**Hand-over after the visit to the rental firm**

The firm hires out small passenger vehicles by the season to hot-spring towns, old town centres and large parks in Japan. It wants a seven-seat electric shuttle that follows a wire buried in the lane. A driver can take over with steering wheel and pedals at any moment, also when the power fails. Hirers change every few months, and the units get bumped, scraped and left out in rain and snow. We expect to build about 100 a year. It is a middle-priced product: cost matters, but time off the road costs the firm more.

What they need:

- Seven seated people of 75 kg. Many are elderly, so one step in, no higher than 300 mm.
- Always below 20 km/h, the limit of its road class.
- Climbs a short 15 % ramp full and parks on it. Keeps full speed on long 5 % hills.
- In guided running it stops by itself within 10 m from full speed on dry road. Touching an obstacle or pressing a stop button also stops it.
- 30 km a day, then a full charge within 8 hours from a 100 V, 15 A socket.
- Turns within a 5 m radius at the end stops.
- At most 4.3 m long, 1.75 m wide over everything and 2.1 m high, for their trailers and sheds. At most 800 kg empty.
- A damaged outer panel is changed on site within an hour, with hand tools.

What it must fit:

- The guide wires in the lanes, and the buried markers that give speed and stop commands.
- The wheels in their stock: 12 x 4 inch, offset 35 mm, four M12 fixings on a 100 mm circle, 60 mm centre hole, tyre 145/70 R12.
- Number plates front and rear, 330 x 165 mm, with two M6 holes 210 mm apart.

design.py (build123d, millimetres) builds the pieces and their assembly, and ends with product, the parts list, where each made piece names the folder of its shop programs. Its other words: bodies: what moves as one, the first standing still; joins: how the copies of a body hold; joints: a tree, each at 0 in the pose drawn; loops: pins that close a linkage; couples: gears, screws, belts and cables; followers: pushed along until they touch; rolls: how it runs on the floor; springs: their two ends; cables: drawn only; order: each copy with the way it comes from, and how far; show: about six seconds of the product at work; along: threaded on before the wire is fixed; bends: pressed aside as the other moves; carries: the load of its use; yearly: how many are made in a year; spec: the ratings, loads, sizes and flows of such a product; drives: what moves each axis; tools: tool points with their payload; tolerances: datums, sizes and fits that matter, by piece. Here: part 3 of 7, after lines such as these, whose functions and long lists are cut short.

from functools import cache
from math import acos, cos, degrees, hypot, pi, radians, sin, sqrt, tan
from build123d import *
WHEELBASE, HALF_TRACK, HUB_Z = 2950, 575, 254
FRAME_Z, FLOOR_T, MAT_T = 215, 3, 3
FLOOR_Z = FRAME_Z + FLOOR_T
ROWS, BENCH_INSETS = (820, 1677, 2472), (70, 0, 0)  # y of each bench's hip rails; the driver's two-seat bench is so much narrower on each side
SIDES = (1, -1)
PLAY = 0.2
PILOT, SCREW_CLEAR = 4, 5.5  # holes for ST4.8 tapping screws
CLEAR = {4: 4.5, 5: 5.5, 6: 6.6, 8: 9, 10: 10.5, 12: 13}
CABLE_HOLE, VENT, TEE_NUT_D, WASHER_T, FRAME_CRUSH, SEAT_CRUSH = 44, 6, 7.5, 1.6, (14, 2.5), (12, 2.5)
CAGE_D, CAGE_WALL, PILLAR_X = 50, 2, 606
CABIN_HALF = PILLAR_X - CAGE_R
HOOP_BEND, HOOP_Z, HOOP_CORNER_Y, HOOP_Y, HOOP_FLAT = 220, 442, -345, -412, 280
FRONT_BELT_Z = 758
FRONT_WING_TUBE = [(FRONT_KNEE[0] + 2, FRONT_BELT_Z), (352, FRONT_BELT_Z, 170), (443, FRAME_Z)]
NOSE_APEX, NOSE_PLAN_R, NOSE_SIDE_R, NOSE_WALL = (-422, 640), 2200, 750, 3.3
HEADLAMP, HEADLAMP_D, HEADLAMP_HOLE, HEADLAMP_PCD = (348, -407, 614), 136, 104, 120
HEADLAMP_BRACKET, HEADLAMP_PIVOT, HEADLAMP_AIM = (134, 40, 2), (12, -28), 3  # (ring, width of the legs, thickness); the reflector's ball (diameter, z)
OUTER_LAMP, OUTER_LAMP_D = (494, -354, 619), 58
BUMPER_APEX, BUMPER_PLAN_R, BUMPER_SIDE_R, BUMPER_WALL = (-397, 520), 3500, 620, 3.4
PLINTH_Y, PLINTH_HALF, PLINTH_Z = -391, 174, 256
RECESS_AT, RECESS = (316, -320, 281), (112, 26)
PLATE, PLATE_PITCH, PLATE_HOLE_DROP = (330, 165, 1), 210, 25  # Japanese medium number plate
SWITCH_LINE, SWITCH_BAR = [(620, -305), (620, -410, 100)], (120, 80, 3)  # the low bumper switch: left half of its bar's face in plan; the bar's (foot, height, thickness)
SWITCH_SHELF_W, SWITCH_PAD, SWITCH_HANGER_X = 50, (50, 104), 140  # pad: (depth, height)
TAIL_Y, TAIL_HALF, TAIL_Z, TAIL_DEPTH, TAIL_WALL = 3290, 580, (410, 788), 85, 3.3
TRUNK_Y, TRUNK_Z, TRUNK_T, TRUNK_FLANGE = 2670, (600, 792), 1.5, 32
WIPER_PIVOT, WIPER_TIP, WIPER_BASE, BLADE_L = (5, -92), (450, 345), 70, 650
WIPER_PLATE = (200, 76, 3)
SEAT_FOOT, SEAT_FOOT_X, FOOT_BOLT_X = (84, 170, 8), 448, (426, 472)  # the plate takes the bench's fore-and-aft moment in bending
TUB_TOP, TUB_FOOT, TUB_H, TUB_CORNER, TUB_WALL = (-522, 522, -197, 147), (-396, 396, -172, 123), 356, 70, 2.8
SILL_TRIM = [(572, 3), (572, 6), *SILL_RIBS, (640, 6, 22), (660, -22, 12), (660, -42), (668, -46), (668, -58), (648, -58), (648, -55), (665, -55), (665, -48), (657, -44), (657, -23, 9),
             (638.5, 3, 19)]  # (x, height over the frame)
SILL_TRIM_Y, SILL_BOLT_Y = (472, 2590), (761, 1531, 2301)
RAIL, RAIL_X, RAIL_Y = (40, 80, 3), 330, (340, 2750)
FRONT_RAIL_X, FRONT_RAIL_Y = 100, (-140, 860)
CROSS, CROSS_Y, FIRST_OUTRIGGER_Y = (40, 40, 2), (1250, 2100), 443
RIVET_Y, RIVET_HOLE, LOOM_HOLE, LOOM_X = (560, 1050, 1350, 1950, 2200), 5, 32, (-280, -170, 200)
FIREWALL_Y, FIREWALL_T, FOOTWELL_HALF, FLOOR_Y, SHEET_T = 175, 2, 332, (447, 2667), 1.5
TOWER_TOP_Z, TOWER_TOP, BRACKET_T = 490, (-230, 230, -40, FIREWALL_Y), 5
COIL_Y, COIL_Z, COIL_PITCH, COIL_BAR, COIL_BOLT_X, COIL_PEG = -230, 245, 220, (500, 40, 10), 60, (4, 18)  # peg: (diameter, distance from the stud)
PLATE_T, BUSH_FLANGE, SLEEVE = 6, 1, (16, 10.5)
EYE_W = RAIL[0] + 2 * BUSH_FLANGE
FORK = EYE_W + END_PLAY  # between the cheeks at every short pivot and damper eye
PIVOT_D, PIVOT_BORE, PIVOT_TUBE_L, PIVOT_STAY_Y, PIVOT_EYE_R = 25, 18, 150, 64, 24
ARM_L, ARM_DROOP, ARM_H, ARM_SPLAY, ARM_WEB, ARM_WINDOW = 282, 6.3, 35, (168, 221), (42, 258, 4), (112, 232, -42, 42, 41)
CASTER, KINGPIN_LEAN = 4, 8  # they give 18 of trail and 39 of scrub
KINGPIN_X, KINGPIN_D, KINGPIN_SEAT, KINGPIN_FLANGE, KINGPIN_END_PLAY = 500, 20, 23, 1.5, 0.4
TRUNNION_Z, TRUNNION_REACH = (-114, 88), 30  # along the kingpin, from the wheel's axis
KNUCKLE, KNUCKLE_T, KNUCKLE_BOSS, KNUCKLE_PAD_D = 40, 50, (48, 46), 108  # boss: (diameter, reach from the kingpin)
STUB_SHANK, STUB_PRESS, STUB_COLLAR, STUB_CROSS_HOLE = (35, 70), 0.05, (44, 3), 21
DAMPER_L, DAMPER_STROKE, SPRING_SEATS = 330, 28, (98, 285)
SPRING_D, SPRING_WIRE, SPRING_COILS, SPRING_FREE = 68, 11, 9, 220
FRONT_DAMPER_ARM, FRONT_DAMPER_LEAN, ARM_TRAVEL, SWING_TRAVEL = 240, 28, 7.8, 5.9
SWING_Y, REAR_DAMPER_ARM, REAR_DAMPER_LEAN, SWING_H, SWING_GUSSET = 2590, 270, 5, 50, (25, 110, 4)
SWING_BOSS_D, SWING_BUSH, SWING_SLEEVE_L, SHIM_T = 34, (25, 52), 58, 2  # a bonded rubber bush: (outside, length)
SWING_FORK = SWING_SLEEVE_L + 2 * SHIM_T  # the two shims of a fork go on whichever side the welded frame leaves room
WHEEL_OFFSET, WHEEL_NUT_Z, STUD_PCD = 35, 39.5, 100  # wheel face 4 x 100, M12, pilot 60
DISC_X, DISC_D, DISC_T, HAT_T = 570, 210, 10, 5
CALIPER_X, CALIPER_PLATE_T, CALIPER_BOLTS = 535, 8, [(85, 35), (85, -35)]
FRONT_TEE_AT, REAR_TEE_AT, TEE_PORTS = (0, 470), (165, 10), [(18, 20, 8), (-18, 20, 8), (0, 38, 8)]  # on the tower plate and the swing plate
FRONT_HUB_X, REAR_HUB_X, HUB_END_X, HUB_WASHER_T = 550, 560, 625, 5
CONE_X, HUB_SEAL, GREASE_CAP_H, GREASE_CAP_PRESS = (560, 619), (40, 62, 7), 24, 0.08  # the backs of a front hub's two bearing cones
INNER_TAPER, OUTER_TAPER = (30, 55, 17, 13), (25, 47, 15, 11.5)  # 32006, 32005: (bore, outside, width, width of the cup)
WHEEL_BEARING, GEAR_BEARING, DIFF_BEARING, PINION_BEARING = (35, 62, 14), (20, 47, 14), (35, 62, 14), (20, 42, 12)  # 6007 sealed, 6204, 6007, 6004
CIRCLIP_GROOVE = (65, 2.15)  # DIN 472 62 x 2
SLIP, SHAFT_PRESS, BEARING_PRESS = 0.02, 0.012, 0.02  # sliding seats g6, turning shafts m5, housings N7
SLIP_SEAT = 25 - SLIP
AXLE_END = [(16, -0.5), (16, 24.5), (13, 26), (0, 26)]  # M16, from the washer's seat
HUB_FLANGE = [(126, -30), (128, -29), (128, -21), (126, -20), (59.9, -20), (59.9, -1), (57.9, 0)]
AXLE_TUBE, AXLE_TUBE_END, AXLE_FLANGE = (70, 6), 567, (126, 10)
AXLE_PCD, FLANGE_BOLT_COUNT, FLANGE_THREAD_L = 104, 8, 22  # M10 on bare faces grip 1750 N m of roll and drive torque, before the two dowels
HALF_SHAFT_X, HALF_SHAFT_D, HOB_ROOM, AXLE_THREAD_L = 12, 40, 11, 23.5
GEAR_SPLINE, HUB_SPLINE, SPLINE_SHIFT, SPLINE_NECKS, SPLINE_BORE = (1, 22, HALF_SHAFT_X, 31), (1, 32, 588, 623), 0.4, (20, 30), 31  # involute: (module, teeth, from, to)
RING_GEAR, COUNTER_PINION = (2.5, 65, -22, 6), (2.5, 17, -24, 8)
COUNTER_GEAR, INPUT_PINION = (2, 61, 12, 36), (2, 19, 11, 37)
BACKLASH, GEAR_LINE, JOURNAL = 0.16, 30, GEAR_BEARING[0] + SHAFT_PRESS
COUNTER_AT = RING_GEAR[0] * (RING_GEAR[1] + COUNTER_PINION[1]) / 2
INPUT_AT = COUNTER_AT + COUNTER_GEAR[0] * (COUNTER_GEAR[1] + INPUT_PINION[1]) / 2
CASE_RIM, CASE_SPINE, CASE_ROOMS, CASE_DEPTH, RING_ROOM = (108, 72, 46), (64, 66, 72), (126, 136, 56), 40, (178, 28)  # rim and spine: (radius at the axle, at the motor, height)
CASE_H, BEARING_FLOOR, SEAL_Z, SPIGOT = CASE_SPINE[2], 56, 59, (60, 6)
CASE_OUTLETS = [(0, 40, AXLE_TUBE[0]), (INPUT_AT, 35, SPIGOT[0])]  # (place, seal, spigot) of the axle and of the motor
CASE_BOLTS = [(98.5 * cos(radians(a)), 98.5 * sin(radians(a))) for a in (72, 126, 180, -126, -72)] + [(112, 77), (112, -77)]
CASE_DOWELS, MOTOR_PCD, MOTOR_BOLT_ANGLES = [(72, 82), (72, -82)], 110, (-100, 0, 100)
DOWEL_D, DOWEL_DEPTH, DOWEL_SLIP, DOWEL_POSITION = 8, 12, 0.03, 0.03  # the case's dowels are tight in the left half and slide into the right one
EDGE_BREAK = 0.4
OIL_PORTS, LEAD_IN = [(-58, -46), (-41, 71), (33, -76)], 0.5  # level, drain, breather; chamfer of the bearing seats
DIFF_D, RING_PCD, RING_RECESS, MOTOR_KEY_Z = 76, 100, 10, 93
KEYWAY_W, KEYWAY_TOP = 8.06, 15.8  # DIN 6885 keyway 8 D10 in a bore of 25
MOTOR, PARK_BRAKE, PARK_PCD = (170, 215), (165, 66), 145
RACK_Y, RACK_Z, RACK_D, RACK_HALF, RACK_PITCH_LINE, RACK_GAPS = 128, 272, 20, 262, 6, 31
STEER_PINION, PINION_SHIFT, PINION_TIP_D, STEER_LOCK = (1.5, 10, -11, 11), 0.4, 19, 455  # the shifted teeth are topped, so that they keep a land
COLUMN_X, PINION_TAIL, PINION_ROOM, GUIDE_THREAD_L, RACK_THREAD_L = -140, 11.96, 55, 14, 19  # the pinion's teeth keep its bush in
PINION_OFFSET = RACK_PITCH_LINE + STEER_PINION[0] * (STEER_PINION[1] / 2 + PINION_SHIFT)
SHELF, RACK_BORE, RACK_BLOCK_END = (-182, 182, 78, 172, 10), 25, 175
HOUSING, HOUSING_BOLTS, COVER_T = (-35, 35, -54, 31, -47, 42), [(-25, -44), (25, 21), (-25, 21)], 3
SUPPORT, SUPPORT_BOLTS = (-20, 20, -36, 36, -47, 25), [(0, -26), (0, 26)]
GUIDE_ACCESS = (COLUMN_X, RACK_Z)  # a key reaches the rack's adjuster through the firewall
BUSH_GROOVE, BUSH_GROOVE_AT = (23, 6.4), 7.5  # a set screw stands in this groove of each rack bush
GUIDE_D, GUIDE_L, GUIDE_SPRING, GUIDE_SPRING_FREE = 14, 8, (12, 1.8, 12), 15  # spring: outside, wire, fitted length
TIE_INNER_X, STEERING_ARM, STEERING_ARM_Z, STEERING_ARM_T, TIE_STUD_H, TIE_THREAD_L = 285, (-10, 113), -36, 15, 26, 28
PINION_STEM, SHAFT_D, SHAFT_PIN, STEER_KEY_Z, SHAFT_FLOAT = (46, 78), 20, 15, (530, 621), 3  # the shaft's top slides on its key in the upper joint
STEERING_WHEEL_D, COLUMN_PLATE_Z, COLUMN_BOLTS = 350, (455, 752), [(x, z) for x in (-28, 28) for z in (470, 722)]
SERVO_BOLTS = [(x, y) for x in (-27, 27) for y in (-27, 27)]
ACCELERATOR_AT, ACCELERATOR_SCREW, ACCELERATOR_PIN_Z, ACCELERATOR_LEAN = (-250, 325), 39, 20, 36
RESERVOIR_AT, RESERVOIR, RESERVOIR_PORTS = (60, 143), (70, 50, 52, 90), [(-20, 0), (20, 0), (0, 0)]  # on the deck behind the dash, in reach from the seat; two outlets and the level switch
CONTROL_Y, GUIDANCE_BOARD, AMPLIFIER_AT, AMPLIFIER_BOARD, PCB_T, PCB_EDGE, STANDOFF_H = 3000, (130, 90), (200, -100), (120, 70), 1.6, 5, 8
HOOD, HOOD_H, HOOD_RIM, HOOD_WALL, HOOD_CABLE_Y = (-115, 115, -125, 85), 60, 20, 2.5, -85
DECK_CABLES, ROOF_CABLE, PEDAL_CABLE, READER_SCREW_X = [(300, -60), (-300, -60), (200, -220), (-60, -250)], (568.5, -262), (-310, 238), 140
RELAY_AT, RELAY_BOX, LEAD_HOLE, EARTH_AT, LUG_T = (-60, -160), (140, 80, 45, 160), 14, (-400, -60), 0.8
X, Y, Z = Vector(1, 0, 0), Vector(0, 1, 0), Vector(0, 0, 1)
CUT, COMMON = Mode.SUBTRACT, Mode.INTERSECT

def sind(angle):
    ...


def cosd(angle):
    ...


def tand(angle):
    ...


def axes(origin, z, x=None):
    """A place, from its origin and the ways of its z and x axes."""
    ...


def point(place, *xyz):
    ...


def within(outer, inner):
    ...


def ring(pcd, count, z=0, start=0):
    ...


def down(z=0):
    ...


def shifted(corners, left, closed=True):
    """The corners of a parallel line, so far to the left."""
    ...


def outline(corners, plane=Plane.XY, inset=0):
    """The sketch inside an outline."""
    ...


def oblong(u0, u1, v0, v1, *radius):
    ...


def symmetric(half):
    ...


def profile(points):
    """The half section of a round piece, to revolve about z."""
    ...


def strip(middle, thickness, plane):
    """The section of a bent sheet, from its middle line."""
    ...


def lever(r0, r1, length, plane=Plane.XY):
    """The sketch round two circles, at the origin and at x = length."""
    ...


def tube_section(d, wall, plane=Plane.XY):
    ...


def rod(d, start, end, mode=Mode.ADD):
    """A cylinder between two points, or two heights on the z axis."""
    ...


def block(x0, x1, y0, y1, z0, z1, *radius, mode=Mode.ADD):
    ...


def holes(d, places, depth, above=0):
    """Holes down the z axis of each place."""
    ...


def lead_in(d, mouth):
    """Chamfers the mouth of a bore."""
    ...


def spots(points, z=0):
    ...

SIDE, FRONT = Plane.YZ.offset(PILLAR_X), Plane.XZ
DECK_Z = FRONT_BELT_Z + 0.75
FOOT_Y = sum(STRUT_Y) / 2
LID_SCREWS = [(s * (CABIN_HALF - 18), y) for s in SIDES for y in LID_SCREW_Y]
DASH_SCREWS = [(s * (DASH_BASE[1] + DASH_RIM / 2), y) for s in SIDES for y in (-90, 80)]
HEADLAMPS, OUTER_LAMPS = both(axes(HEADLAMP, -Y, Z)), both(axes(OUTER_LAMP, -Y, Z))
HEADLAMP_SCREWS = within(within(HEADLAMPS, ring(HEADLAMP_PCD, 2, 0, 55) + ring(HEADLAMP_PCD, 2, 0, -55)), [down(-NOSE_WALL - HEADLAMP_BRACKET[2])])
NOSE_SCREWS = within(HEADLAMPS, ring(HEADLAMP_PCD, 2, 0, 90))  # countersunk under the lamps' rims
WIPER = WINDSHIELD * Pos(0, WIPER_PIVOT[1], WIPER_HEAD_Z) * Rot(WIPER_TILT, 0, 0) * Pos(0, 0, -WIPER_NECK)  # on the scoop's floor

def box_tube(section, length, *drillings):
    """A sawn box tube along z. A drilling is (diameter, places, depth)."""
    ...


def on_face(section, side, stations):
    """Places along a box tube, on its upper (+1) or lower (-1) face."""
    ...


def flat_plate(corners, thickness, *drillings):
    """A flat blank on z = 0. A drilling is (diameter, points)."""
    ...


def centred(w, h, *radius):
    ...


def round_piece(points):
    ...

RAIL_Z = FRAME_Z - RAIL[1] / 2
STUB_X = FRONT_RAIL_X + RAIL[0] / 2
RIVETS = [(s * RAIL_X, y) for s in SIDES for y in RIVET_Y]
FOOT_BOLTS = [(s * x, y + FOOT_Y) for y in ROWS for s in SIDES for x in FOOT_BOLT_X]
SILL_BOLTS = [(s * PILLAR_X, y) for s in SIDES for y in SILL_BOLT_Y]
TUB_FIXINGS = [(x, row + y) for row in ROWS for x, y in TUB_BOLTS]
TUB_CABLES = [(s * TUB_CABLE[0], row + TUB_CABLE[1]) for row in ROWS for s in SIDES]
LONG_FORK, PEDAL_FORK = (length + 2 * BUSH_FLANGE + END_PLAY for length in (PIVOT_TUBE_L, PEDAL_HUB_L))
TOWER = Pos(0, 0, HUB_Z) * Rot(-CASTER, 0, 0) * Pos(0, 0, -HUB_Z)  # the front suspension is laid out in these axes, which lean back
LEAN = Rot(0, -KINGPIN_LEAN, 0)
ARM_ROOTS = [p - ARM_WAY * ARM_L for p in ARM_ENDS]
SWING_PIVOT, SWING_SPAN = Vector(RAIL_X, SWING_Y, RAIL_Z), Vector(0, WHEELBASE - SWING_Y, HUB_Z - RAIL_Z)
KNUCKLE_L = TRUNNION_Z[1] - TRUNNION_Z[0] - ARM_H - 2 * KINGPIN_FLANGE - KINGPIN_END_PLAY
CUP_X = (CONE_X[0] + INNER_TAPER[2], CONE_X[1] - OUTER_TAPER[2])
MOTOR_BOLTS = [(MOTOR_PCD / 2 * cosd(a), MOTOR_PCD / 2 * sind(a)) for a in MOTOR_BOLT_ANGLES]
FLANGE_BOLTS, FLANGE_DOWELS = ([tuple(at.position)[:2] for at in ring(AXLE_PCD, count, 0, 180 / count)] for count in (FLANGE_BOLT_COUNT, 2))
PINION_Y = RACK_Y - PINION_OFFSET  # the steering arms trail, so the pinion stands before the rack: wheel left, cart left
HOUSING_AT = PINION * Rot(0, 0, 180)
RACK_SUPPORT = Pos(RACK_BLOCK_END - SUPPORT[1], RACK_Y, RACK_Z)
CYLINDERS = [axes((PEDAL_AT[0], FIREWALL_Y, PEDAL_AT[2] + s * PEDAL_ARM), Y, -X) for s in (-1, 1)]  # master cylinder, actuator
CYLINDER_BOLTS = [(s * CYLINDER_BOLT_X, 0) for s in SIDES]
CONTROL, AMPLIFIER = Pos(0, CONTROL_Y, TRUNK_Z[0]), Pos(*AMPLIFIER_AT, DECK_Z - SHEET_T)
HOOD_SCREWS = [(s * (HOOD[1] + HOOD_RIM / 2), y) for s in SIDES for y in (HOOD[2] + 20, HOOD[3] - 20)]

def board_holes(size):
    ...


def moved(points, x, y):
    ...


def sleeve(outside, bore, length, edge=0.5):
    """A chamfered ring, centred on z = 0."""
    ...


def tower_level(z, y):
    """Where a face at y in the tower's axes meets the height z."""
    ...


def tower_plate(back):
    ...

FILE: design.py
def make_front_tower_plate():
    with BuildPart() as plate:
        add(tower_plate(-FORK / 2))
        holes(6, spots([FRONT_TEE_AT], PLATE_T), PLATE_T)
    return plate.part


def make_rear_tower_plate():
    return tower_plate(FORK / 2 + PLATE_T)


def make_pivot_stay():
    """Ties each end of a lower pivot tube to the rail, right under its bush."""
    root, r, half = ARM_ROOTS[0], PIVOT_EYE_R - 2, RAIL[1] / 2 - 11
    edge = [(STUB_X, RAIL_Z - half), (root.X + r, root.Z - r, r - 2), (root.X + r, root.Z + r, r - 2), (STUB_X, RAIL_Z + half)]
    return flat_plate(edge, PLATE_T, (PIVOT_D + 0.3, [(root.X, root.Z)]))


def make_tower_top():
    return flat_plate(oblong(*TOWER_TOP, 6), PLATE_T, (46, [(COLUMN_X, PINION_Y)]), (CLEAR[6], moved(SERVO_BOLTS, COLUMN_X, PINION_Y)), (100, [(120, 100)]))


def make_rack_shelf():
    bolts = within([HOUSING_AT], spots(HOUSING_BOLTS)) + within([RACK_SUPPORT], spots(SUPPORT_BOLTS))
    return flat_plate(oblong(*SHELF[:4], 8), SHELF[4], (8, [tuple(at.position)[:2] for at in bolts]))


WIPER_PLATE_AT = WIPER * Pos(0, 0, -NOSE_WALL - WIPER_PLATE[2])
STAY_Y, CARRIER_Y = (y + BUMPER_WALL + PLATE_T for y in (RECESS_AT[1], PLINTH_Y))
HORN_AT = (-215, 290)


def make_nose_bracket():
    face = -FORK / 2 - PLATE_T
    low, high = ((point(TOWER, 0, face, tower_level(z, face)).Y, z) for z in (FRAME_Z, 450))
    seat = [(p.Y, p.Z) for p in (point(WIPER_PLATE_AT, 0, s * (WIPER_PLATE[1] / 2 + 4), 0) for s in (-1, 1))]
    edge = [low, (FRONT_RAIL_Y[0] + 5, FRAME_Z), (-175, COIL_Z), (-295, COIL_Z), (STAY_Y, 262), (STAY_Y, 300), (CARRIER_Y, 350), (CARRIER_Y, 420), (-393, 424), (-393, 462),
            (-380, 520), *seat, (seat[1][0], DECK_Z - SHEET_T), (-250, DECK_Z - SHEET_T), high]
    with BuildPart() as bracket:
        add(flat_plate(edge, BRACKET_T, (CAGE_D + 0.3, [(HOOP_Y, HOOP_Z)]), (CLEAR[8], [HORN_AT])))
        extrude(outline([(-85, 330, 20), (-285, 330, 30), (-335, 400, 30), (-335, 705, 20), (-275, 705, 20), (-85, 440, 20)]), BRACKET_T, mode=CUT)
    return bracket.part


def make_bumper_stay():
    return flat_plate(centred(2 * RECESS_AT[0] + 36, 26, 6), PLATE_T, (6, [(s * RECESS_AT[0], 0) for s in SIDES]))


def make_plate_carrier():
    return flat_plate(centred(PLATE_PITCH + 50, 30, 6), PLATE_T, (6, [(s * PLATE_PITCH / 2, 0) for s in SIDES]))


def switch_band(ahead, behind):
    """The plan between two lines parallel to the switch bar's face."""
    line = symmetric(SWITCH_LINE)
    return shifted(line, ahead, False) + shifted(line, behind, False)[::-1]


def make_switch_bar():
    """A flat bar on edge, bent at both corners."""
    return flat_plate(switch_band(0, -SWITCH_BAR[2]), SWITCH_BAR[1])


def make_switch_shelf():
    """Stiffens the bar against a push from ahead."""
    t = SWITCH_BAR[2]
    return flat_plate(switch_band(-t, -t - SWITCH_SHELF_W), t)


def make_padded_switch():
    return flat_plate(switch_band(SWITCH_PAD[0], 0), SWITCH_PAD[1])


def make_switch_hanger():
    """Reaches from the hoop down behind the bumper, then forward under it."""
    face, foot = SWITCH_LINE[1][1] + SWITCH_BAR[2], SWITCH_BAR[0] + SWITCH_BAR[2]
    edge = [(face, foot), (face, 196), (-292, 226), (-292, COIL_Z), (STAY_Y, 262), (STAY_Y, 300), (CARRIER_Y, 350), (CARRIER_Y, 420), (-393, 424), (-393, 462),
            (-340, 462), (-270, 330), (-256, COIL_Z), (-256, 190), (face + SWITCH_SHELF_W, foot)]
    return flat_plate(edge, PLATE_T, (CAGE_D + 0.3, [(HOOP_Y, HOOP_Z)]))


def make_coil_carrier():
    return flat_plate(centred(2 * FRONT_RAIL_X + 30, COIL_BAR[1], 6), PLATE_T, (6, [(s * COIL_BOLT_X, 0) for s in SIDES]), (22, [(0, 0)]))


def make_wiper_plate():
    return flat_plate(centred(*WIPER_PLATE[:2], 5), WIPER_PLATE[2], (17, [(WIPER_PIVOT[0], 0)]), (CLEAR[8], [(WIPER_PIVOT[0] - WIPER_BASE, 0)]))


BRACKET_X = FRONT_RAIL_X - 10


def make_lamp_carrier():
    root, top, (x, _, z) = BRACKET_X + BRACKET_T / 2, DECK_Z - SHEET_T, HEADLAMP
    edge = [(root, 690), (x - 100, 690, 20), (x - 82, z - 75, 15), (x + 82, z - 75, 15), (465, 592, 10), (512, 592, 10), (512, 700, 10), (465, top), (root, top)]
    with BuildPart() as carrier:
        add(flat_plate(edge, 3, (CLEAR[8], [OUTER_LAMP[::2]])))
        block(x - 66, x + 66, z - 54, z + 54, 0, 3, 12, mode=CUT)  # a driver reaches the headlamp's fixing and aiming screws
    return carrier.part


HEADLAMP_BRACKET_LINE = shifted(symmetric([(66, HEADLAMP[1] - OUTER_LAMP[1]), (66, 0, 2 * HEADLAMP_BRACKET[2])]), HEADLAMP_BRACKET[2] / 2, False)


def make_headlamp_bracket():
    """A ring behind the nose's skin, on two legs that stand on the lamp carrier."""
    d, leg, t = HEADLAMP_BRACKET
    here = HEADLAMPS[0].inverse()
    with BuildPart() as bracket:
        extrude(strip(HEADLAMP_BRACKET_LINE, t, Plane.XZ), d / 2, both=True)
        half = [(d / 2, leg / 2), (57, leg / 2), (57, 35, 6), (26, 65, 20)]
        extrude(outline(symmetric([(u, -v, *r) for u, v, *r in half[::-1]] + half)), -d, dir=Z, mode=COMMON)
        rod(HEADLAMP_HOLE - 2, -t, 0, CUT)
        holes(CLEAR[4], [here * at for at in HEADLAMP_SCREWS[:4]], 10)
        holes(4, [here * at for at in NOSE_SCREWS[:2]], 10)
    return bracket.part


def make_firewall():
    rods = [(c.position.X, c.position.Z) for c in CYLINDERS]
    return flat_plate(oblong(-FOOTWELL_HALF, FOOTWELL_HALF, FRAME_Z, DECK_Z - SHEET_T), FIREWALL_T, (20, rods), (LEAD_HOLE, [PEDAL_CABLE, GUIDE_ACCESS]),
                      (CLEAR[8], [p for at in rods for p in moved(CYLINDER_BOLTS, *at)] + moved(COLUMN_BOLTS, COLUMN_X, 0)))


FOOTWELL_Y = FIREWALL_Y + FIREWALL_T
ACCELERATOR_SCREWS = moved([(s * ACCELERATOR_SCREW, 0) for s in SIDES], *ACCELERATOR_AT)


def make_footwell_floor():
    return flat_plate(oblong(-FOOTWELL_HALF, FOOTWELL_HALF, FOOTWELL_Y, FLOOR_Y[0] - 1), FLOOR_T, (SCREW_CLEAR, ACCELERATOR_SCREWS))


def wheel_house_line(low):
    (y0, z0, _), (y1, z1) = FRONT_WING_TUBE[1:]
    return [(FOOTWELL_Y, FRONT_BELT_Z), FRONT_WING_TUBE[1], (y0 + (y1 - y0) * (low - z0) / (z1 - z0), low)]


WHEEL_HOUSE_LINE = wheel_house_line(FRAME_Z + PLAY)


def make_wheel_house():
    with BuildPart() as house:
        extrude(strip(WHEEL_HOUSE_LINE, SHEET_T, Plane.YZ), (CABIN_HALF - FOOTWELL_HALF) / 2, both=True)
    return house.part


def make_wheel_house_side():
    return flat_plate(wheel_house_line(FLOOR_Z) + [(FOOTWELL_Y, FLOOR_Z)], SHEET_T)


RELAY_SCREWS, RESERVOIR_SCREWS = (moved([(s * unit[3] / 2, 0) for s in SIDES], *at) for unit, at in ((RELAY_BOX, RELAY_AT), (RESERVOIR, RESERVOIR_AT)))


def make_deck():
    edge = symmetric([(250, -388), (505, -345), (575, -295), (CABIN_HALF, -290), (CABIN_HALF, FOOTWELL_Y)])
    with BuildPart() as deck:
        add(flat_plate(edge, SHEET_T, (PILOT - 0.3, DASH_SCREWS), (4.2, moved(board_holes(AMPLIFIER_BOARD), *AMPLIFIER_AT)), (CABLE_HOLE, DECK_CABLES),
                       (LEAD_HOLE, [ROOF_CABLE, *moved(RESERVOIR_PORTS, *RESERVOIR_AT)]), (PILOT - 0.3, RELAY_SCREWS + RESERVOIR_SCREWS), (CLEAR[5], [EARTH_AT])))
        block(COLUMN_X - 24, COLUMN_X + 24, PINION_Y - 24, FOOTWELL_Y + 30, 0, SHEET_T, 20, mode=CUT)
    return deck.part


def make_rear_bulkhead():
    return flat_plate(oblong(-CABIN_HALF + 1, CABIN_HALF - 1, FRAME_Z, TRUNK_Z[1], 4), SHEET_T)


def make_trunk_wall():
    return flat_plate(oblong(-CABIN_HALF, CABIN_HALF, *TRUNK_Z, 3), TRUNK_T)


TRAY_LINE = shifted(symmetric([(CABIN_HALF - TRUNK_FLANGE, TRUNK_Z[1]), (CABIN_HALF, TRUNK_Z[1], 2 * TRUNK_T), (CABIN_HALF, TRUNK_Z[0], 2 * TRUNK_T)]), -TRUNK_T / 2, False)


def make_trunk_tray():
    with BuildPart() as tray:
        extrude(strip(TRAY_LINE, TRUNK_T, FRONT.offset(-TAIL_Y)), TAIL_Y - TRUNK_Y)
        holes(PILOT - 0.3, spots(LID_SCREWS, TRUNK_Z[1]) + within([CONTROL], spots(HOOD_SCREWS, TRUNK_T)), TRUNK_T)
        holes(4.2, within([CONTROL], spots(board_holes(GUIDANCE_BOARD), TRUNK_T)), TRUNK_T)
        holes(CABLE_HOLE, [CONTROL * Pos(0, HOOD_CABLE_Y, TRUNK_T)], TRUNK_T)
    return tray.part


def make_floor():
    inner, outer = CABIN_HALF - 3, PILLAR_X + 19
    edge = symmetric([(inner, FLOOR_Y[0]), (inner, SILL_TRIM_Y[0], 3), (outer, SILL_TRIM_Y[0], 3), (outer, SILL_TRIM_Y[1], 3), (inner, SILL_TRIM_Y[1], 3), (inner, FLOOR_Y[1])])
    return flat_plate(edge, FLOOR_T, (CLEAR[8], FOOT_BOLTS + SILL_BOLTS + TUB_FIXINGS), (RIVET_HOLE, RIVETS), (CABLE_HOLE, TUB_CABLES))


def make_floor_mat():
    half, bay = SILL_TRIM[0][0] - 1, SEAT_FOOT_X + SEAT_FOOT[0] / 2 + 2
    with BuildPart() as mat:
        add(flat_plate(oblong(-half, half, *FLOOR_Y, 5), MAT_T, (12, RIVETS)))
        front, back, step = TUB_FOOT[2] - 3, FOOT_Y + SEAT_FOOT[1] / 2 + 2, FOOT_Y - SEAT_FOOT[1] / 2 - 2
        for y in ROWS:
            extrude(outline(symmetric([(TUB_FOOT[1] + 3, y + front, 60), (TUB_FOOT[1] + 3, y + step, 5), (bay, y + step, 12), (bay, y + back, 12)])), MAT_T, mode=CUT)
    return mat.part


def make_footwell_mat():
    x, y = ACCELERATOR_AT
    with BuildPart() as mat:
        block(-FOOTWELL_HALF + 6, FOOTWELL_HALF - 6, FOOTWELL_Y + 5, FLOOR_Y[0] - 1, 0, MAT_T, 8)
        block(x - 50, x + 50, 0, y + 30, 0, MAT_T, 6, mode=CUT)
    return mat.part


# ======================================================================== Suspension
WISHBONE_LINE = shifted([(-ARM_H, LONG_FORK / 2), (ARM_SPLAY[0], LONG_FORK / 2, 14), (ARM_SPLAY[1], FORK / 2, 14 + PLATE_T), (ARM_L + ARM_H, FORK / 2)], PLATE_T / 2, False)

def make_wishbone_leg():
    """Flat bar bent twice: x from the root pivot outward, y from the wishbone's middle."""
    r = ARM_H / 2
    with BuildPart() as leg:
        extrude(strip(WISHBONE_LINE, PLATE_T, Plane.XY), r + 1, both=True)
        extrude(lever(r, r, ARM_L, Plane.XZ), 100, both=True, mode=COMMON)
        holes(CLEAR[10], [axes((x, 100, 0), Y) for x in (0, FRONT_DAMPER_ARM, ARM_L)], 100)
    return leg.part


def make_wishbone_web():
    """Lies under both legs and takes the braking force; the coil-over passes its window."""
    (start, end, t), wide, narrow = ARM_WEB, LONG_FORK / 2 + 10, FORK / 2 + 14
    half = [(start, wide, 4), (ARM_SPLAY[0], wide, 30), (end, narrow, 6)]
    with BuildPart() as web:
        add(flat_plate(half + [(u, -v, r) for u, v, r in half[::-1]], t, (44, [(start + 40, s * 34) for s in SIDES])))
        extrude(outline(oblong(*ARM_WINDOW)), t, mode=CUT)
    return web.part


def make_short_sleeve():
    return sleeve(SLEEVE[0] - 0.05, SLEEVE[1], FORK)


def make_long_sleeve():
    """Two lie end to end in each wishbone root."""
    return sleeve(SLEEVE[0] - 0.05, SLEEVE[1], LONG_FORK / 2)


def make_pedal_sleeve():
    return sleeve(SLEEVE[0] - 0.05, SLEEVE[1], PEDAL_FORK)


def make_trunnion():
    with BuildPart() as trunnion:
        block(-TRUNNION_REACH - ARM_H / 2, KNUCKLE / 2, -RAIL[0] / 2, RAIL[0] / 2, -ARM_H / 2, ARM_H / 2)
        rod(KINGPIN_D, -ARM_H, ARM_H, CUT)
        holes(PIVOT_BORE, [axes((-TRUNNION_REACH, RAIL[0] / 2, 0), Y)], RAIL[0])
        holes(8, [axes((0, RAIL[0] / 2, 0), Y)], RAIL[0])
    return trunnion.part


def make_kingpin():
    half = (TRUNNION_Z[1] - TRUNNION_Z[0]) / 2
    with BuildPart() as pin:
        Cylinder((KINGPIN_D - 0.04) / 2, 2 * half + ARM_H)
        chamfer(pin.edges().filter_by(GeomType.CIRCLE), 1)
        holes(8, [axes((0, KINGPIN_D / 2, s * half), Y) for s in SIDES], KINGPIN_D)
    return pin.part


def knuckle_outline():
    """Seen from the front, about the point where the kingpin crosses the wheel's axis."""
    low, high = (sum(TRUNNION_Z) / 2 + s * KNUCKLE_L / 2 for s in (-1, 1))
    bar, (d, reach) = [point(LEAN, u * KNUCKLE / 2, 0, v) for u, v in ((1, high), (-1, high), (-1, low), (1, low))], KNUCKLE_BOSS
    return [(p.X, p.Z) for p in bar] + [(reach, -d / 2 - 1), (reach, d / 2 + 1)]


def make_knuckle():
    (d, reach), pad = KNUCKLE_BOSS, CALIPER_X - CALIPER_PLATE_T - KINGPIN_X
    with BuildPart() as knuckle:
        extrude(outline(knuckle_outline(), Plane.XZ), KNUCKLE_T / 2, both=True)
        rod(KNUCKLE_PAD_D, X * pad, X * reach, CUT)  # the caliper plate's seat
        rod(d, X * pad, X * reach)
        rod(STUB_SHANK[0], X * -reach, X * reach, CUT)
        lead_in(STUB_SHANK[0], axes(X * reach, X))
        holes(KINGPIN_SEAT, [LEAN], KNUCKLE_L, KNUCKLE_L)
    return knuckle.part


def raised(points, z):
    return [(d, h + z) for d, h in points]


STUB_COLLAR_X, STUB_STEP_X = KINGPIN_X + KNUCKLE_BOSS[1], CUP_X[0] - 0.2
STUB_SEATS = [(STUB_SHANK[0] + STUB_PRESS, STUB_COLLAR_X - STUB_SHANK[1] + 2, STUB_COLLAR_X), (HUB_SEAL[0], STUB_COLLAR_X + STUB_COLLAR[1], CONE_X[0] - 2),
              (INNER_TAPER[0] - SLIP, CONE_X[0], STUB_STEP_X - 0.8), (OUTER_TAPER[0] - SLIP, STUB_STEP_X, CONE_X[1] - 1.5)]  # knuckle, seal, inner and outer cone


def make_stub_axle():
    """Pressed right through the knuckle up to its collar, and locked by the kingpin, which passes through it. z is the distance from the cart's middle."""
    (d, length), (shank, seal, big, small) = STUB_SHANK, ([(size, a), (size, b)] for size, a, b in STUB_SEATS)
    heel, collar = [(size, STUB_COLLAR_X - length) for size in (0, d - 1)], [(STUB_COLLAR[0], STUB_COLLAR_X + t) for t in (0, STUB_COLLAR[1])]
    with BuildPart() as stub:
        revolve(profile([*heel, *shank, *collar, *seal, (HUB_SEAL[0] - 2, CONE_X[0]), *big, (INNER_TAPER[0] - 1.6, STUB_STEP_X), *small,
                         *raised([(OUTER_TAPER[0] - 2, -0.5), *AXLE_END], CONE_X[1])]), Axis.Z)
        holes(STUB_CROSS_HOLE, [axes(Z * KINGPIN_X, (cosd(KINGPIN_LEAN), 0, -sind(KINGPIN_LEAN)))], d, d)
    return stub.part


def make_steering_arm():
    """Its heel hooks round the knuckle, and is welded to two of its faces."""
    (x, y), side, back = STEERING_ARM, -KNUCKLE / 2, KNUCKLE_T / 2
    edge = [(side - 12, 5 - back, 6), (side, 5 - back), (side, back), (15, back), (x + 19, y + 19, 17), (x - 19, y + 19, 17)]
    return flat_plate(edge, STEERING_ARM_T, (CLEAR[10], [STEERING_ARM]))


def caliper_plate(bore):
    r, (x, y) = bore / 2 + 13, CALIPER_BOLTS[0]
    return flat_plate([(-r, -r, r - 4), (x + 15, -y - 15, 14), (x + 15, y + 15, 14), (-r, r, r - 4)], CALIPER_PLATE_T, (bore + 0.3, [(0, 0)]), (CLEAR[10], CALIPER_BOLTS))


def make_front_caliper_plate():
    return caliper_plate(KNUCKLE_BOSS[0])


def make_rear_caliper_plate():
    """Welded from its inner side only, which keeps the heat off the bearing's seat."""
    return caliper_plate(AXLE_TUBE[0])


def make_front_hub():
    length, (_, seal, seal_w) = HUB_END_X - FRONT_HUB_X, HUB_SEAL
    big, small = (size[1] - BEARING_PRESS for size in (INNER_TAPER, OUTER_TAPER))
    near, far = (x - FRONT_HUB_X for x in CUP_X)
    bore = [(small + 1, length), (small, length - 0.5), (small, far), (42, far), (42, near), (big, near), (big, seal_w + 0.5), (big + 1, seal_w), (seal, seal_w), (seal, 0.5), (seal + 1, 0)]
    with BuildPart() as hub:
        revolve(profile([(70, 0), (72, 1), (72, length - 30), *raised(HUB_FLANGE, length), *bore]), Axis.Z)
        holes(12, ring(STUD_PCD, 4, length), length)
    return hub.part


def make_grease_cap():
    d, h = OUTER_TAPER[1] - BEARING_PRESS + GREASE_CAP_PRESS, GREASE_CAP_H
    return round_piece([(d - 2, -5), (d, -5), (d, 0), (d + 4, 0), (d + 4, 2), (d, 2), (d, h, 6), (0, h), (0, h - 1), (d - 2, h - 1, 5)])


def make_hub_washer():
    return washer(16.5, 40, HUB_WASHER_T)


def make_hub_spacer():
    """Clamped between the two cones; each is faced to measure, to leave its hub 0.03 of end play."""
    return sleeve(36, OUTER_TAPER[0] + PLAY, CUP_X[1] - CUP_X[0])


def make_rear_hub():
    length, d, pilot = HUB_END_X - REAR_HUB_X, WHEEL_BEARING[0] + 2 * SLIP, HUB_SPLINE[2] - 4 - REAR_HUB_X
    bore = [(SPLINE_BORE, length), (SPLINE_BORE, pilot + 2), (d, pilot), (d, 0.5), (d + 1, 0)]
    with BuildPart() as hub:
        revolve(profile([(43, 0), (46, 1.5), (46, 10), (54, 10), (56, 11), (56, length - 30), *raised(HUB_FLANGE, length), *bore]), Axis.Z)
        holes(12, ring(STUD_PCD, 4, length), length)
        extrude(spline_hole(HUB_SPLINE), length, dir=Z, mode=CUT)
    return hub.part


def make_brake_disc():
    top = HALF_TRACK + WHEEL_OFFSET - DISC_X
    with BuildPart() as disc:
        revolve(profile([(132, 0), (DISC_D, 0), (DISC_D, DISC_T), (142, DISC_T), (142, top - 1), (140, top), (60, top), (60, top - HAT_T + 0.5), (61, top - HAT_T), (132, top - HAT_T)]), Axis.Z)
        holes(CLEAR[12], ring(STUD_PCD, 4, top), HAT_T)
    return disc.part


def make_caliper():
    slot = DISC_X - CALIPER_X
    with BuildPart() as caliper:
        block(75, 130, -36, 36, 0, 58, 10)
        block(73, 100, -47, 47, 0, 22, 11)
        rod(248, -1, 60, COMMON)
        rod(DISC_D + 4, slot - 0.3, slot + DISC_T + 0.3, CUT)
        holes(10, within(spots(CALIPER_BOLTS), [down()]), 20)
        rod(12, (112, 0, -8), (112, 0, 0))  # M10 x 1 union
    return caliper.part


def make_brake_tee():
    half, run, axis = TEE_PORTS[0]
    with BuildPart() as tee:
        block(-9, 9, -9, run, 0, PLATE_T, 4)
        block(-half, half, run - axis, run + axis, 0, 2 * axis)
        rod(15, (0, run, axis), TEE_PORTS[2])
        rod(CLEAR[6], 0, PLATE_T, CUT)
    return tee.part


def make_swing_plate():
    r, reach, rise, eye = SWING_H / 2, SWING_SPAN.Y, SWING_SPAN.Z, AXLE_TUBE[0] / 2 + 12
    edge = [(-r, -r, r - 1), (reach + eye, -r, 60), (reach + eye, rise + eye, eye - 1), (reach - eye, rise + eye, 35), (reach - eye, rise + 3, 6), (95, r, 60), (-r, r, r - 1)]
    return flat_plate(edge, PLATE_T, (CLEAR[10], [(0, 0), (REAR_DAMPER_ARM, 0)]), (AXLE_TUBE[0] + 0.3, [(reach, rise)]), (6, [REAR_TEE_AT]))


def make_swing_gusset():
    """Takes the cornering force from the axle tube to the pivot."""
    (start, width, t), end = SWING_GUSSET, SWING_SPAN.length - AXLE_TUBE[0] / 2
    return flat_plate([(start, 0), (end, 0), (end, width), (end - 15, width, 10), (start, 8, 4)], t)


def make_swing_spacer():
    return box_tube(CROSS, SWING_FORK, (VENT, on_face(CROSS, -1, [SWING_FORK / 2]), 3))


def make_swing_bush():
    """The shell and the rubber, which twists with the axle and gives as it rolls."""
    return sleeve(SWING_BUSH[0], SLEEVE[0] + 0.05, SWING_BUSH[1])


def make_swing_bush_sleeve():
    return sleeve(SLEEVE[0], 10.1, SWING_SLEEVE_L)


EYE_SPACER_L = (SWING_FORK - FORK) / 2


def make_eye_spacer():
    return sleeve(20, SLEEVE[1], EYE_SPACER_L)


def damper_eye(z):
    rod(30, (-13, 0, z), (13, 0, z))
    rod(14.5, (-EYE_W / 2, 0, z), (EYE_W / 2, 0, z))
    rod(10.2, (-FORK, 0, z), (FORK, 0, z), CUT)


def make_damper_body():
    seat = SPRING_SEATS[0]
    with BuildPart() as body:
        revolve(profile([(0, 10), (20, 10), (20, 24), (36, 32), (36, seat - 10), (70, seat - 4), (70, seat), (45, seat), (45, seat + 8), (36, seat + 8), (36, 225),
                         (12.6, 225), (12.6, 215), (30, 215), (30, 60), (0, 60)]), Axis.Z)
        damper_eye(0)
    return body.part


def make_damper_rod():
    """Piston, rod, bump stop and threaded cap."""
    seat, piston, stop = SPRING_SEATS[1], 215 - DAMPER_STROKE, 225 + DAMPER_STROKE
    with BuildPart() as part:
        revolve(profile([(0, piston - 15), (29.9, piston - 15), (29.9, piston), (12.5, piston), (12.5, stop), (28, stop), (38, seat - 8), (45, seat - 8), (45, seat + 10),
                         (20, seat + 14), (20, DAMPER_L - 10), (0, DAMPER_L - 10)]), Axis.Z)
        damper_eye(DAMPER_L)
    return part.part


def make_spring_collar():
    return round_piece([(45, 0), (70, 0), (70, 4), (58, 10), (45, 10)])


def make_road_spring():
    return round_piece(oblong(SPRING_D - 2 * SPRING_WIRE, SPRING_D, 0, SPRING_SEATS[1] - SPRING_SEATS[0]))


# ======================================================================== Transaxle
def gear_section(module, teeth, z, shift=0):
    """Involute teeth of 20 degrees; one points along x."""
    pitch = module * teeth / 2
    base, tip, root = pitch * cosd(20), pitch + module * (1 + shift), pitch - module * (1.25 - shift)
    involute = lambda r: tan(acos(min(base / r, 1))) - acos(min(base / r, 1))
    half = lambda r: (module * (pi / 2 + 2 * shift * tand(20)) - BACKLASH) / (2 * pitch) + involute(pitch) - involute(r)
    start = max(base, root)
    radii = [start + (tip - start) * (k / 5) ** 1.5 for k in range(6)]
    polar = lambda r, a: Vector(r * cos(a), r * sin(a), z)
    edges = []
    for k in range(teeth):
        a, b = 2 * pi * k / teeth, 2 * pi * (k + 1) / teeth
        rising, falling = ([polar(r, a + s * half(r)) for r in radii] for s in (-1, 1))
        heel, toe = polar(root, a + half(start)), polar(root, b - half(start))
        edges += [Edge.make_spline(rising), Edge.make_three_point_arc(rising[-1], polar(tip, a), falling[-1]), Edge.make_spline(falling[::-1])]
        gap = Edge.make_three_point_arc(heel, polar(root, (a + b) / 2), toe)
        edges += [Edge.make_line(falling[0], heel), gap, Edge.make_line(toe, polar(start, b - half(start)))] if start > root else [gap]
    return Face(Wire(edges))


def teeth_on(gear, shift=0):
    module, teeth, start, end = gear
    extrude(gear_section(module, teeth, start, shift), end - start, dir=Z)


def spline_hole(spline):
    """The section of the broached hole that slides on a spline."""
    return gear_section(*spline[:2], 0, SPLINE_SHIFT + 0.06)


def key_seat(d, z, key, side=1):
    """A DIN 6885 seat on the +x or -x side of a shaft; key is (width, height, length, depth in the shaft)."""
    extrude(lever(key[0] / 2, key[0] / 2, key[2] - key[0], Plane(key_place(d, z, key, side) * Pos((key[0] - key[2]) / 2, 0, 0))), key[1], mode=CUT)


def key_place(d, z, key, side=1):
    return axes((side * (d / 2 - key[3]), 0, z), X * side, Z)


GEAR_KEY, SHAFT_KEY, WHEEL_KEY = (8, 7, 22, 4), (6, 6, 25, 3.5), (5, 5, 25, 3)


def make_ring_gear():
    with BuildPart() as gear:
        teeth_on(RING_GEAR)
        rod(DIFF_D, *RING_GEAR[2:], CUT)
        holes(130, [Pos(0, 0, RING_GEAR[3])], RING_RECESS)
        holes(CLEAR[8], ring(RING_PCD, 6, RING_GEAR[3], 30), 30)
    return gear.part


def make_counter_gear():
    with BuildPart() as gear:
        teeth_on(COUNTER_GEAR)
        rod(25, *COUNTER_GEAR[2:], CUT)
        block(-KEYWAY_TOP, KEYWAY_TOP, -KEYWAY_W / 2, KEYWAY_W / 2, *COUNTER_GEAR[2:], mode=CUT)  # two keys share 193 N m
    return gear.part


def make_countershaft():
    end, seat = BEARING_FLOOR, BEARING_FLOOR - GEAR_BEARING[2]
    start, stop = COUNTER_GEAR[2:]
    with BuildPart() as shaft:
        revolve(profile([(0, -end), (18, -end), (JOURNAL, 1 - end), (JOURNAL, -seat), (28, -seat), (28, -10), (32, -10), (32, start), (SLIP_SEAT, start), (SLIP_SEAT, stop - 0.7), (24, stop - 0.2), (JOURNAL, stop - 0.2), (JOURNAL, end - 1), (18, end), (0, end)]), Axis.Z)
        teeth_on(COUNTER_PINION)
        for s in SIDES:
            key_seat(25, (start + stop) / 2, GEAR_KEY, s)
    return shaft.part


def make_gear_spacer():
    return sleeve(28, 20.2, BEARING_FLOOR - GEAR_BEARING[2] - COUNTER_GEAR[3], 0.4)


def make_input_shaft():
    end, seat = BEARING_FLOOR, BEARING_FLOOR - GEAR_BEARING[2]
    with BuildPart() as shaft:
        revolve(profile([(0, -end), (18, -end), (JOURNAL, 1 - end), (JOURNAL, -seat), (27, -seat), (27, seat), (JOURNAL, seat), (JOURNAL, 109), (18, 110), (0, 110)]), Axis.Z)
        teeth_on(INPUT_PINION)
        key_seat(20, MOTOR_KEY_Z, SHAFT_KEY)
    return shaft.part


def case_dowel_hole(motor_side):
    return DOWEL_D if motor_side else DOWEL_D + DOWEL_SLIP


def case_half(motor_side):
    """z = 0 is the joint face, which is closed with flange sealant; x runs from the axle to the motor."""
    with BuildPart() as case:
        for r0, r1, height in (CASE_RIM, CASE_SPINE):
            extrude(lever(r0, r1, INPUT_AT), height)
        chamfer([e for face in case.faces().filter_by(Plane.XY) for e in face.outer_wire().edges()], EDGE_BREAK)
        holes(RING_ROOM[0], [down()], RING_ROOM[1])
        for x, room, bearing in zip((0, COUNTER_AT, INPUT_AT), CASE_ROOMS, (DIFF_BEARING, GEAR_BEARING, GEAR_BEARING)):
            for d, depth in ((room, CASE_DEPTH), (bearing[1] - BEARING_PRESS, BEARING_FLOOR), (bearing[1] - 8, BEARING_FLOOR + 2)):
                holes(d, [Pos(x, 0, 0) * down()], depth)
            lead_in(bearing[1], Pos(x, 0, 0) * down(CASE_DEPTH))
        for x, seal, spigot in CASE_OUTLETS[:1 + motor_side]:
            holes(seal, [Pos(x, 0, CASE_H)], CASE_H)
            holes(spigot, [Pos(x, 0, CASE_H)], SPIGOT[1])
        holes(10, spots(FLANGE_BOLTS, CASE_H), FLANGE_THREAD_L)
        holes(8.5, spots(FLANGE_BOLTS, CASE_H), FLANGE_THREAD_L + 5)
        holes(DOWEL_D, spots(FLANGE_DOWELS, CASE_H), DOWEL_DEPTH)
        holes(case_dowel_hole(motor_side), within(spots(CASE_DOWELS), [down()]), DOWEL_DEPTH)
        holes(CLEAR[8], spots(moved(MOTOR_BOLTS, INPUT_AT, 0), CASE_H), CASE_H)
        if motor_side:
            holes(8, within(spots(CASE_BOLTS), [down()]), 18)
            holes(6.8, within(spots(CASE_BOLTS), [down()]), 24)
        else:
            holes(CLEAR[8], spots(CASE_BOLTS, CASE_H), CASE_H)
            holes(10, spots(OIL_PORTS, CASE_RIM[2]), CASE_RIM[2] - RING_ROOM[1])
    return case.part


def make_left_gear_case():
    return case_half(True)


def make_right_gear_case():
    return case_half(False)


def make_differential_case():
    end, face = BEARING_FLOOR, RING_GEAR[2]
    journal = [(25.4, 30), (25.4, end), (35 + SHAFT_PRESS, end), (35 + SHAFT_PRESS, 42), (43, 42), (43, 38)]
    with BuildPart() as case:
        revolve(profile([(62, 30), *journal, (DIFF_D - 4, 38), (DIFF_D, 36), (DIFF_D, face), (118, face), (118, face - 12), (DIFF_D, face - 12), (DIFF_D, -38), *[(d, -z) for d, z in journal[::-1]], (62, -30)]), Axis.Z)
        rod(15, (-35, 0, 0), (35, 0, 0))  # cross pin with its two bevel pinions
        for s in SIDES:
            add(Solid.make_cone(9, 17, 10, Plane((s * 16, 0, 0), z_dir=(s, 0, 0))))
        holes(8, ring(RING_PCD, 6, face, 30), 12)
    return case.part


def make_side_gear():
    with BuildPart() as gear:
        revolve(profile([(0, HALF_SHAFT_X), (38, HALF_SHAFT_X), (54, 18.4), (54, 22), (44, 29.9), (0, 29.9)]), Axis.Z)
        extrude(spline_hole(GEAR_SPLINE), GEAR_SPLINE[3], dir=Z, mode=CUT)
    return gear.part


HALF_SHAFT_SEATS = [(25, GEAR_SPLINE[3] + HOB_ROOM, 76), (WHEEL_BEARING[0] + SHAFT_PRESS, REAR_HUB_X - WHEEL_BEARING[2], HUB_SPLINE[2] - HOB_ROOM)]  # seal; bearing and hub


def make_half_shaft():
    """z is the distance from the cart's middle."""
    (seal, seat), (inner, outer) = ([(d, a), (d, b)] for d, a, b in HALF_SHAFT_SEATS), SPLINE_NECKS
    with BuildPart() as shaft:
        revolve(profile([(0, HALF_SHAFT_X), (inner, HALF_SHAFT_X), (inner, seal[0][1]), *seal, (HALF_SHAFT_D, 96), (HALF_SHAFT_D, seat[0][1]), *seat,
                         (outer, seat[1][1]), *raised([(outer, -0.5), *AXLE_END], HUB_END_X)]), Axis.Z)
        for spline in (GEAR_SPLINE, HUB_SPLINE):
            teeth_on(spline, SPLINE_SHIFT)
    return shaft.part


def make_axle_tube():
    (d, wall), start, end, seat = AXLE_TUBE, CASE_H - SPIGOT[1] + 0.5, AXLE_TUBE_END, WHEEL_BEARING[1] - BEARING_PRESS
    floor, (groove, width) = REAR_HUB_X - WHEEL_BEARING[2], CIRCLIP_GROOVE
    return round_piece([(d - 2 * wall, start), (d - 1.1, start), (d - 0.1, start + 0.5), (d - 0.1, CASE_H + 2), (d, CASE_H + 2), (d, end), (seat + 1, end), (seat, end - 0.5),
                        (seat, REAR_HUB_X + width), (groove, REAR_HUB_X + width), (groove, REAR_HUB_X), (seat, REAR_HUB_X), (seat, floor), (d - 2 * wall, floor)])


def make_axle_flange():
    d, t = AXLE_FLANGE
    with BuildPart() as flange:
        add(washer(AXLE_TUBE[0] + 0.3, d, t))
        holes(CLEAR[10], spots(FLANGE_BOLTS, t), t)
        holes(DOWEL_D, spots(FLANGE_DOWELS, t), t)
    return flange.part


MOTOR_STUDS = [Rot(0, 0, 90 - GEAR_LINE) * axes((MOTOR[0] / 2 + 8, 0, z), X) for z in (70, 105, 140)]


def make_motor_stator():
    d, length = MOTOR
    with BuildPart() as stator:
        revolve(profile([(36, -5), (SPIGOT[0] - 0.06, -5), (SPIGOT[0] - 0.06, 0), (d, 0, 6), (d, length, 2), (30.1, length), (30.1, length - 22), (101, length - 22), (101, 42), (35.1, 42), (35.1, 0), (36, 0)]), Axis.Z)
        for at in ring(d, 12, 0, 15 - GEAR_LINE):  # cooling flutes
            holes(10, [at * Pos(0, 0, length - 25)], length - 50)
        for at in MOTOR_STUDS:  # U, V, W
            rod(20, point(at, 0, 0, -12), at.position)
            rod(8, at.position, point(at, 0, 0, 14))
        holes(8, within(spots(MOTOR_BOLTS), [down()]), 20)
        holes(8, ring(PARK_PCD, 3, length), 18)
    return stator.part


def make_motor_rotor():
    length = MOTOR[1]
    with BuildPart() as rotor:
        revolve(profile([(20.04, 1), (35, 1), (35, 43), (100, 43), (100, length - 23), (30, length - 23), (30, length + 32), (0, length + 32), (0, 40), (20.04, 40)]), Axis.Z)
        block(0, 12.8, -3, 3, 1, 40, mode=CUT)
        block(10, 18, -4, 4, length + 4, length + 30)  # brake key
    return rotor.part


def make_motor_encoder():
    with BuildPart() as pickup:
        block(-12, 12, -9, 9, 0, 14, 3)
        rod(12, 14, 26)
    return pickup.part


def make_parking_brake():
    d, length = PARK_BRAKE
    with BuildPart() as brake:
        revolve(profile([(128, 0), (d, 0), (d, length, 3), (60, length), (60, 14), (128, 14)]), Axis.Z)
        holes(CLEAR[8], ring(PARK_PCD, 3, length), length)
    return brake.part


def make_parking_brake_disc():
    with BuildPart() as disc:
        revolve(profile([(30.02, 0.3), (124, 0.3), (124, 13.7), (52, 13.7), (52, 30), (30.02, 30)]), Axis.Z)
        block(10, 18.3, -4, 4, 0, 31, mode=CUT)
    return disc.part


# ======================================================================== Steering
def cross_hole(d, z, across):
    holes(d, [axes((across / 2, 0, z), X)], across)


def make_steering_pinion():
    collar, top = PINION_STEM
    with BuildPart() as pinion:
        revolve(profile([(0, -26), (11, -26), (PINION_TAIL, -25.5), (PINION_TAIL, 0), (12, 0), (12, 26), (PINION_TIP_D, 26), (JOURNAL, 27), (JOURNAL, HOUSING[5]), (25, HOUSING[5]), (25, collar),
                         (SHAFT_D, collar), (SHAFT_D, top - 1), (SHAFT_D - 2, top), (0, top)]), Axis.Z)
        teeth_on(STEER_PINION, PINION_SHIFT)
        extrude(tube_section(PINION_TIP_D + 2, 1), STEER_PINION[3], both=True, mode=CUT)
        cross_hole(6, top - SHAFT_PIN, SHAFT_D)
    return pinion.part


RACK_PITCH = pi * STEER_PINION[0]
RACK_TEETH = [COLUMN_X + s * RACK_GAPS * RACK_PITCH / 2 for s in (-1, 1)]
RACK_JOURNAL = (RACK_D - 0.04, -RACK_HALF, RACK_HALF)


def make_rack():
    module = STEER_PINION[0]
    tip, root = RACK_PITCH_LINE + module, RACK_PITCH_LINE - 1.25 * module
    half = lambda x: (RACK_PITCH / 2 + BACKLASH) / 2 + (x - RACK_PITCH_LINE) * tand(20)
    with BuildPart() as rack:
        rod(*RACK_JOURNAL)
        block(tip, RACK_D, -RACK_D, RACK_D, RACK_TEETH[0] - 2, RACK_TEETH[1] + 2, mode=CUT)
        gaps = [RACK_TEETH[0] + (k + 0.5) * RACK_PITCH for k in range(RACK_GAPS)]
        extrude([outline([(root, z - half(root)), (tip + 1, z - half(tip + 1)), (tip + 1, z + half(tip + 1)), (root, z + half(root))], Plane.XZ.offset(-RACK_D)) for z in gaps], 2 * RACK_D, mode=CUT)
        holes(12, [Pos(0, 0, RACK_HALF), down(-RACK_HALF)], RACK_THREAD_L)
        holes(10.2, [Pos(0, 0, RACK_HALF), down(-RACK_HALF)], RACK_THREAD_L + 6)
    return rack.part


GUIDE_MOUTH = axes((0, HOUSING[2], 0), -Y)
HOUSING_SET_SCREW, SUPPORT_SET_SCREW = (HOUSING[1] - BUSH_GROOVE_AT, -PINION_OFFSET), (SUPPORT[1] - BUSH_GROOVE_AT, 0)
BUSH_GROOVE_Z = [s * BUSH_GROOVE[1] / 2 - BUSH_GROOVE_AT for s in (-1, 1)]


def make_pinion_housing():
    top = [Pos(0, 0, HOUSING[5])]
    with BuildPart() as housing:
        block(*HOUSING)
        holes(PINION_BEARING[1] - BEARING_PRESS, top, PINION_BEARING[2])
        lead_in(PINION_BEARING[1], *top)
        holes(32, top, PINION_BEARING[2] + 2)
        holes(22, top, PINION_ROOM)
        holes(14, top, 100)
        rod(RACK_BORE, (HOUSING[0], -PINION_OFFSET, 0), (HOUSING[1], -PINION_OFFSET, 0), CUT)
        holes(GUIDE_D, [GUIDE_MOUTH], 35)
        holes(16, [GUIDE_MOUTH], GUIDE_THREAD_L)
        holes(CLEAR[8], spots(HOUSING_BOLTS, HOUSING[5]), 100)
        holes(6, [Pos(*HOUSING_SET_SCREW, SUPPORT[5])], SUPPORT[5])
        holes(CLEAR[6], [Pos(*HOUSING_SET_SCREW, HOUSING[5])], HOUSING[5] - SUPPORT[5])
    return housing.part


def make_pinion_cover():
    return flat_plate(oblong(*HOUSING[:4], 4), COVER_T, (34, [(0, 0)]), (CLEAR[8], HOUSING_BOLTS))


def make_rack_support():
    with BuildPart() as support:
        block(*SUPPORT)
        rod(RACK_BORE, (SUPPORT[0], 0, 0), (SUPPORT[1], 0, 0), CUT)
        holes(CLEAR[8], spots(SUPPORT_BOLTS, SUPPORT[5]), 100)
        holes(6, [Pos(*SUPPORT_SET_SCREW, SUPPORT[5])], SUPPORT[5])
    return support.part


RACK_TUBE_X = (COLUMN_X + HOUSING[1], RACK_BLOCK_END - 2 * SUPPORT[1])
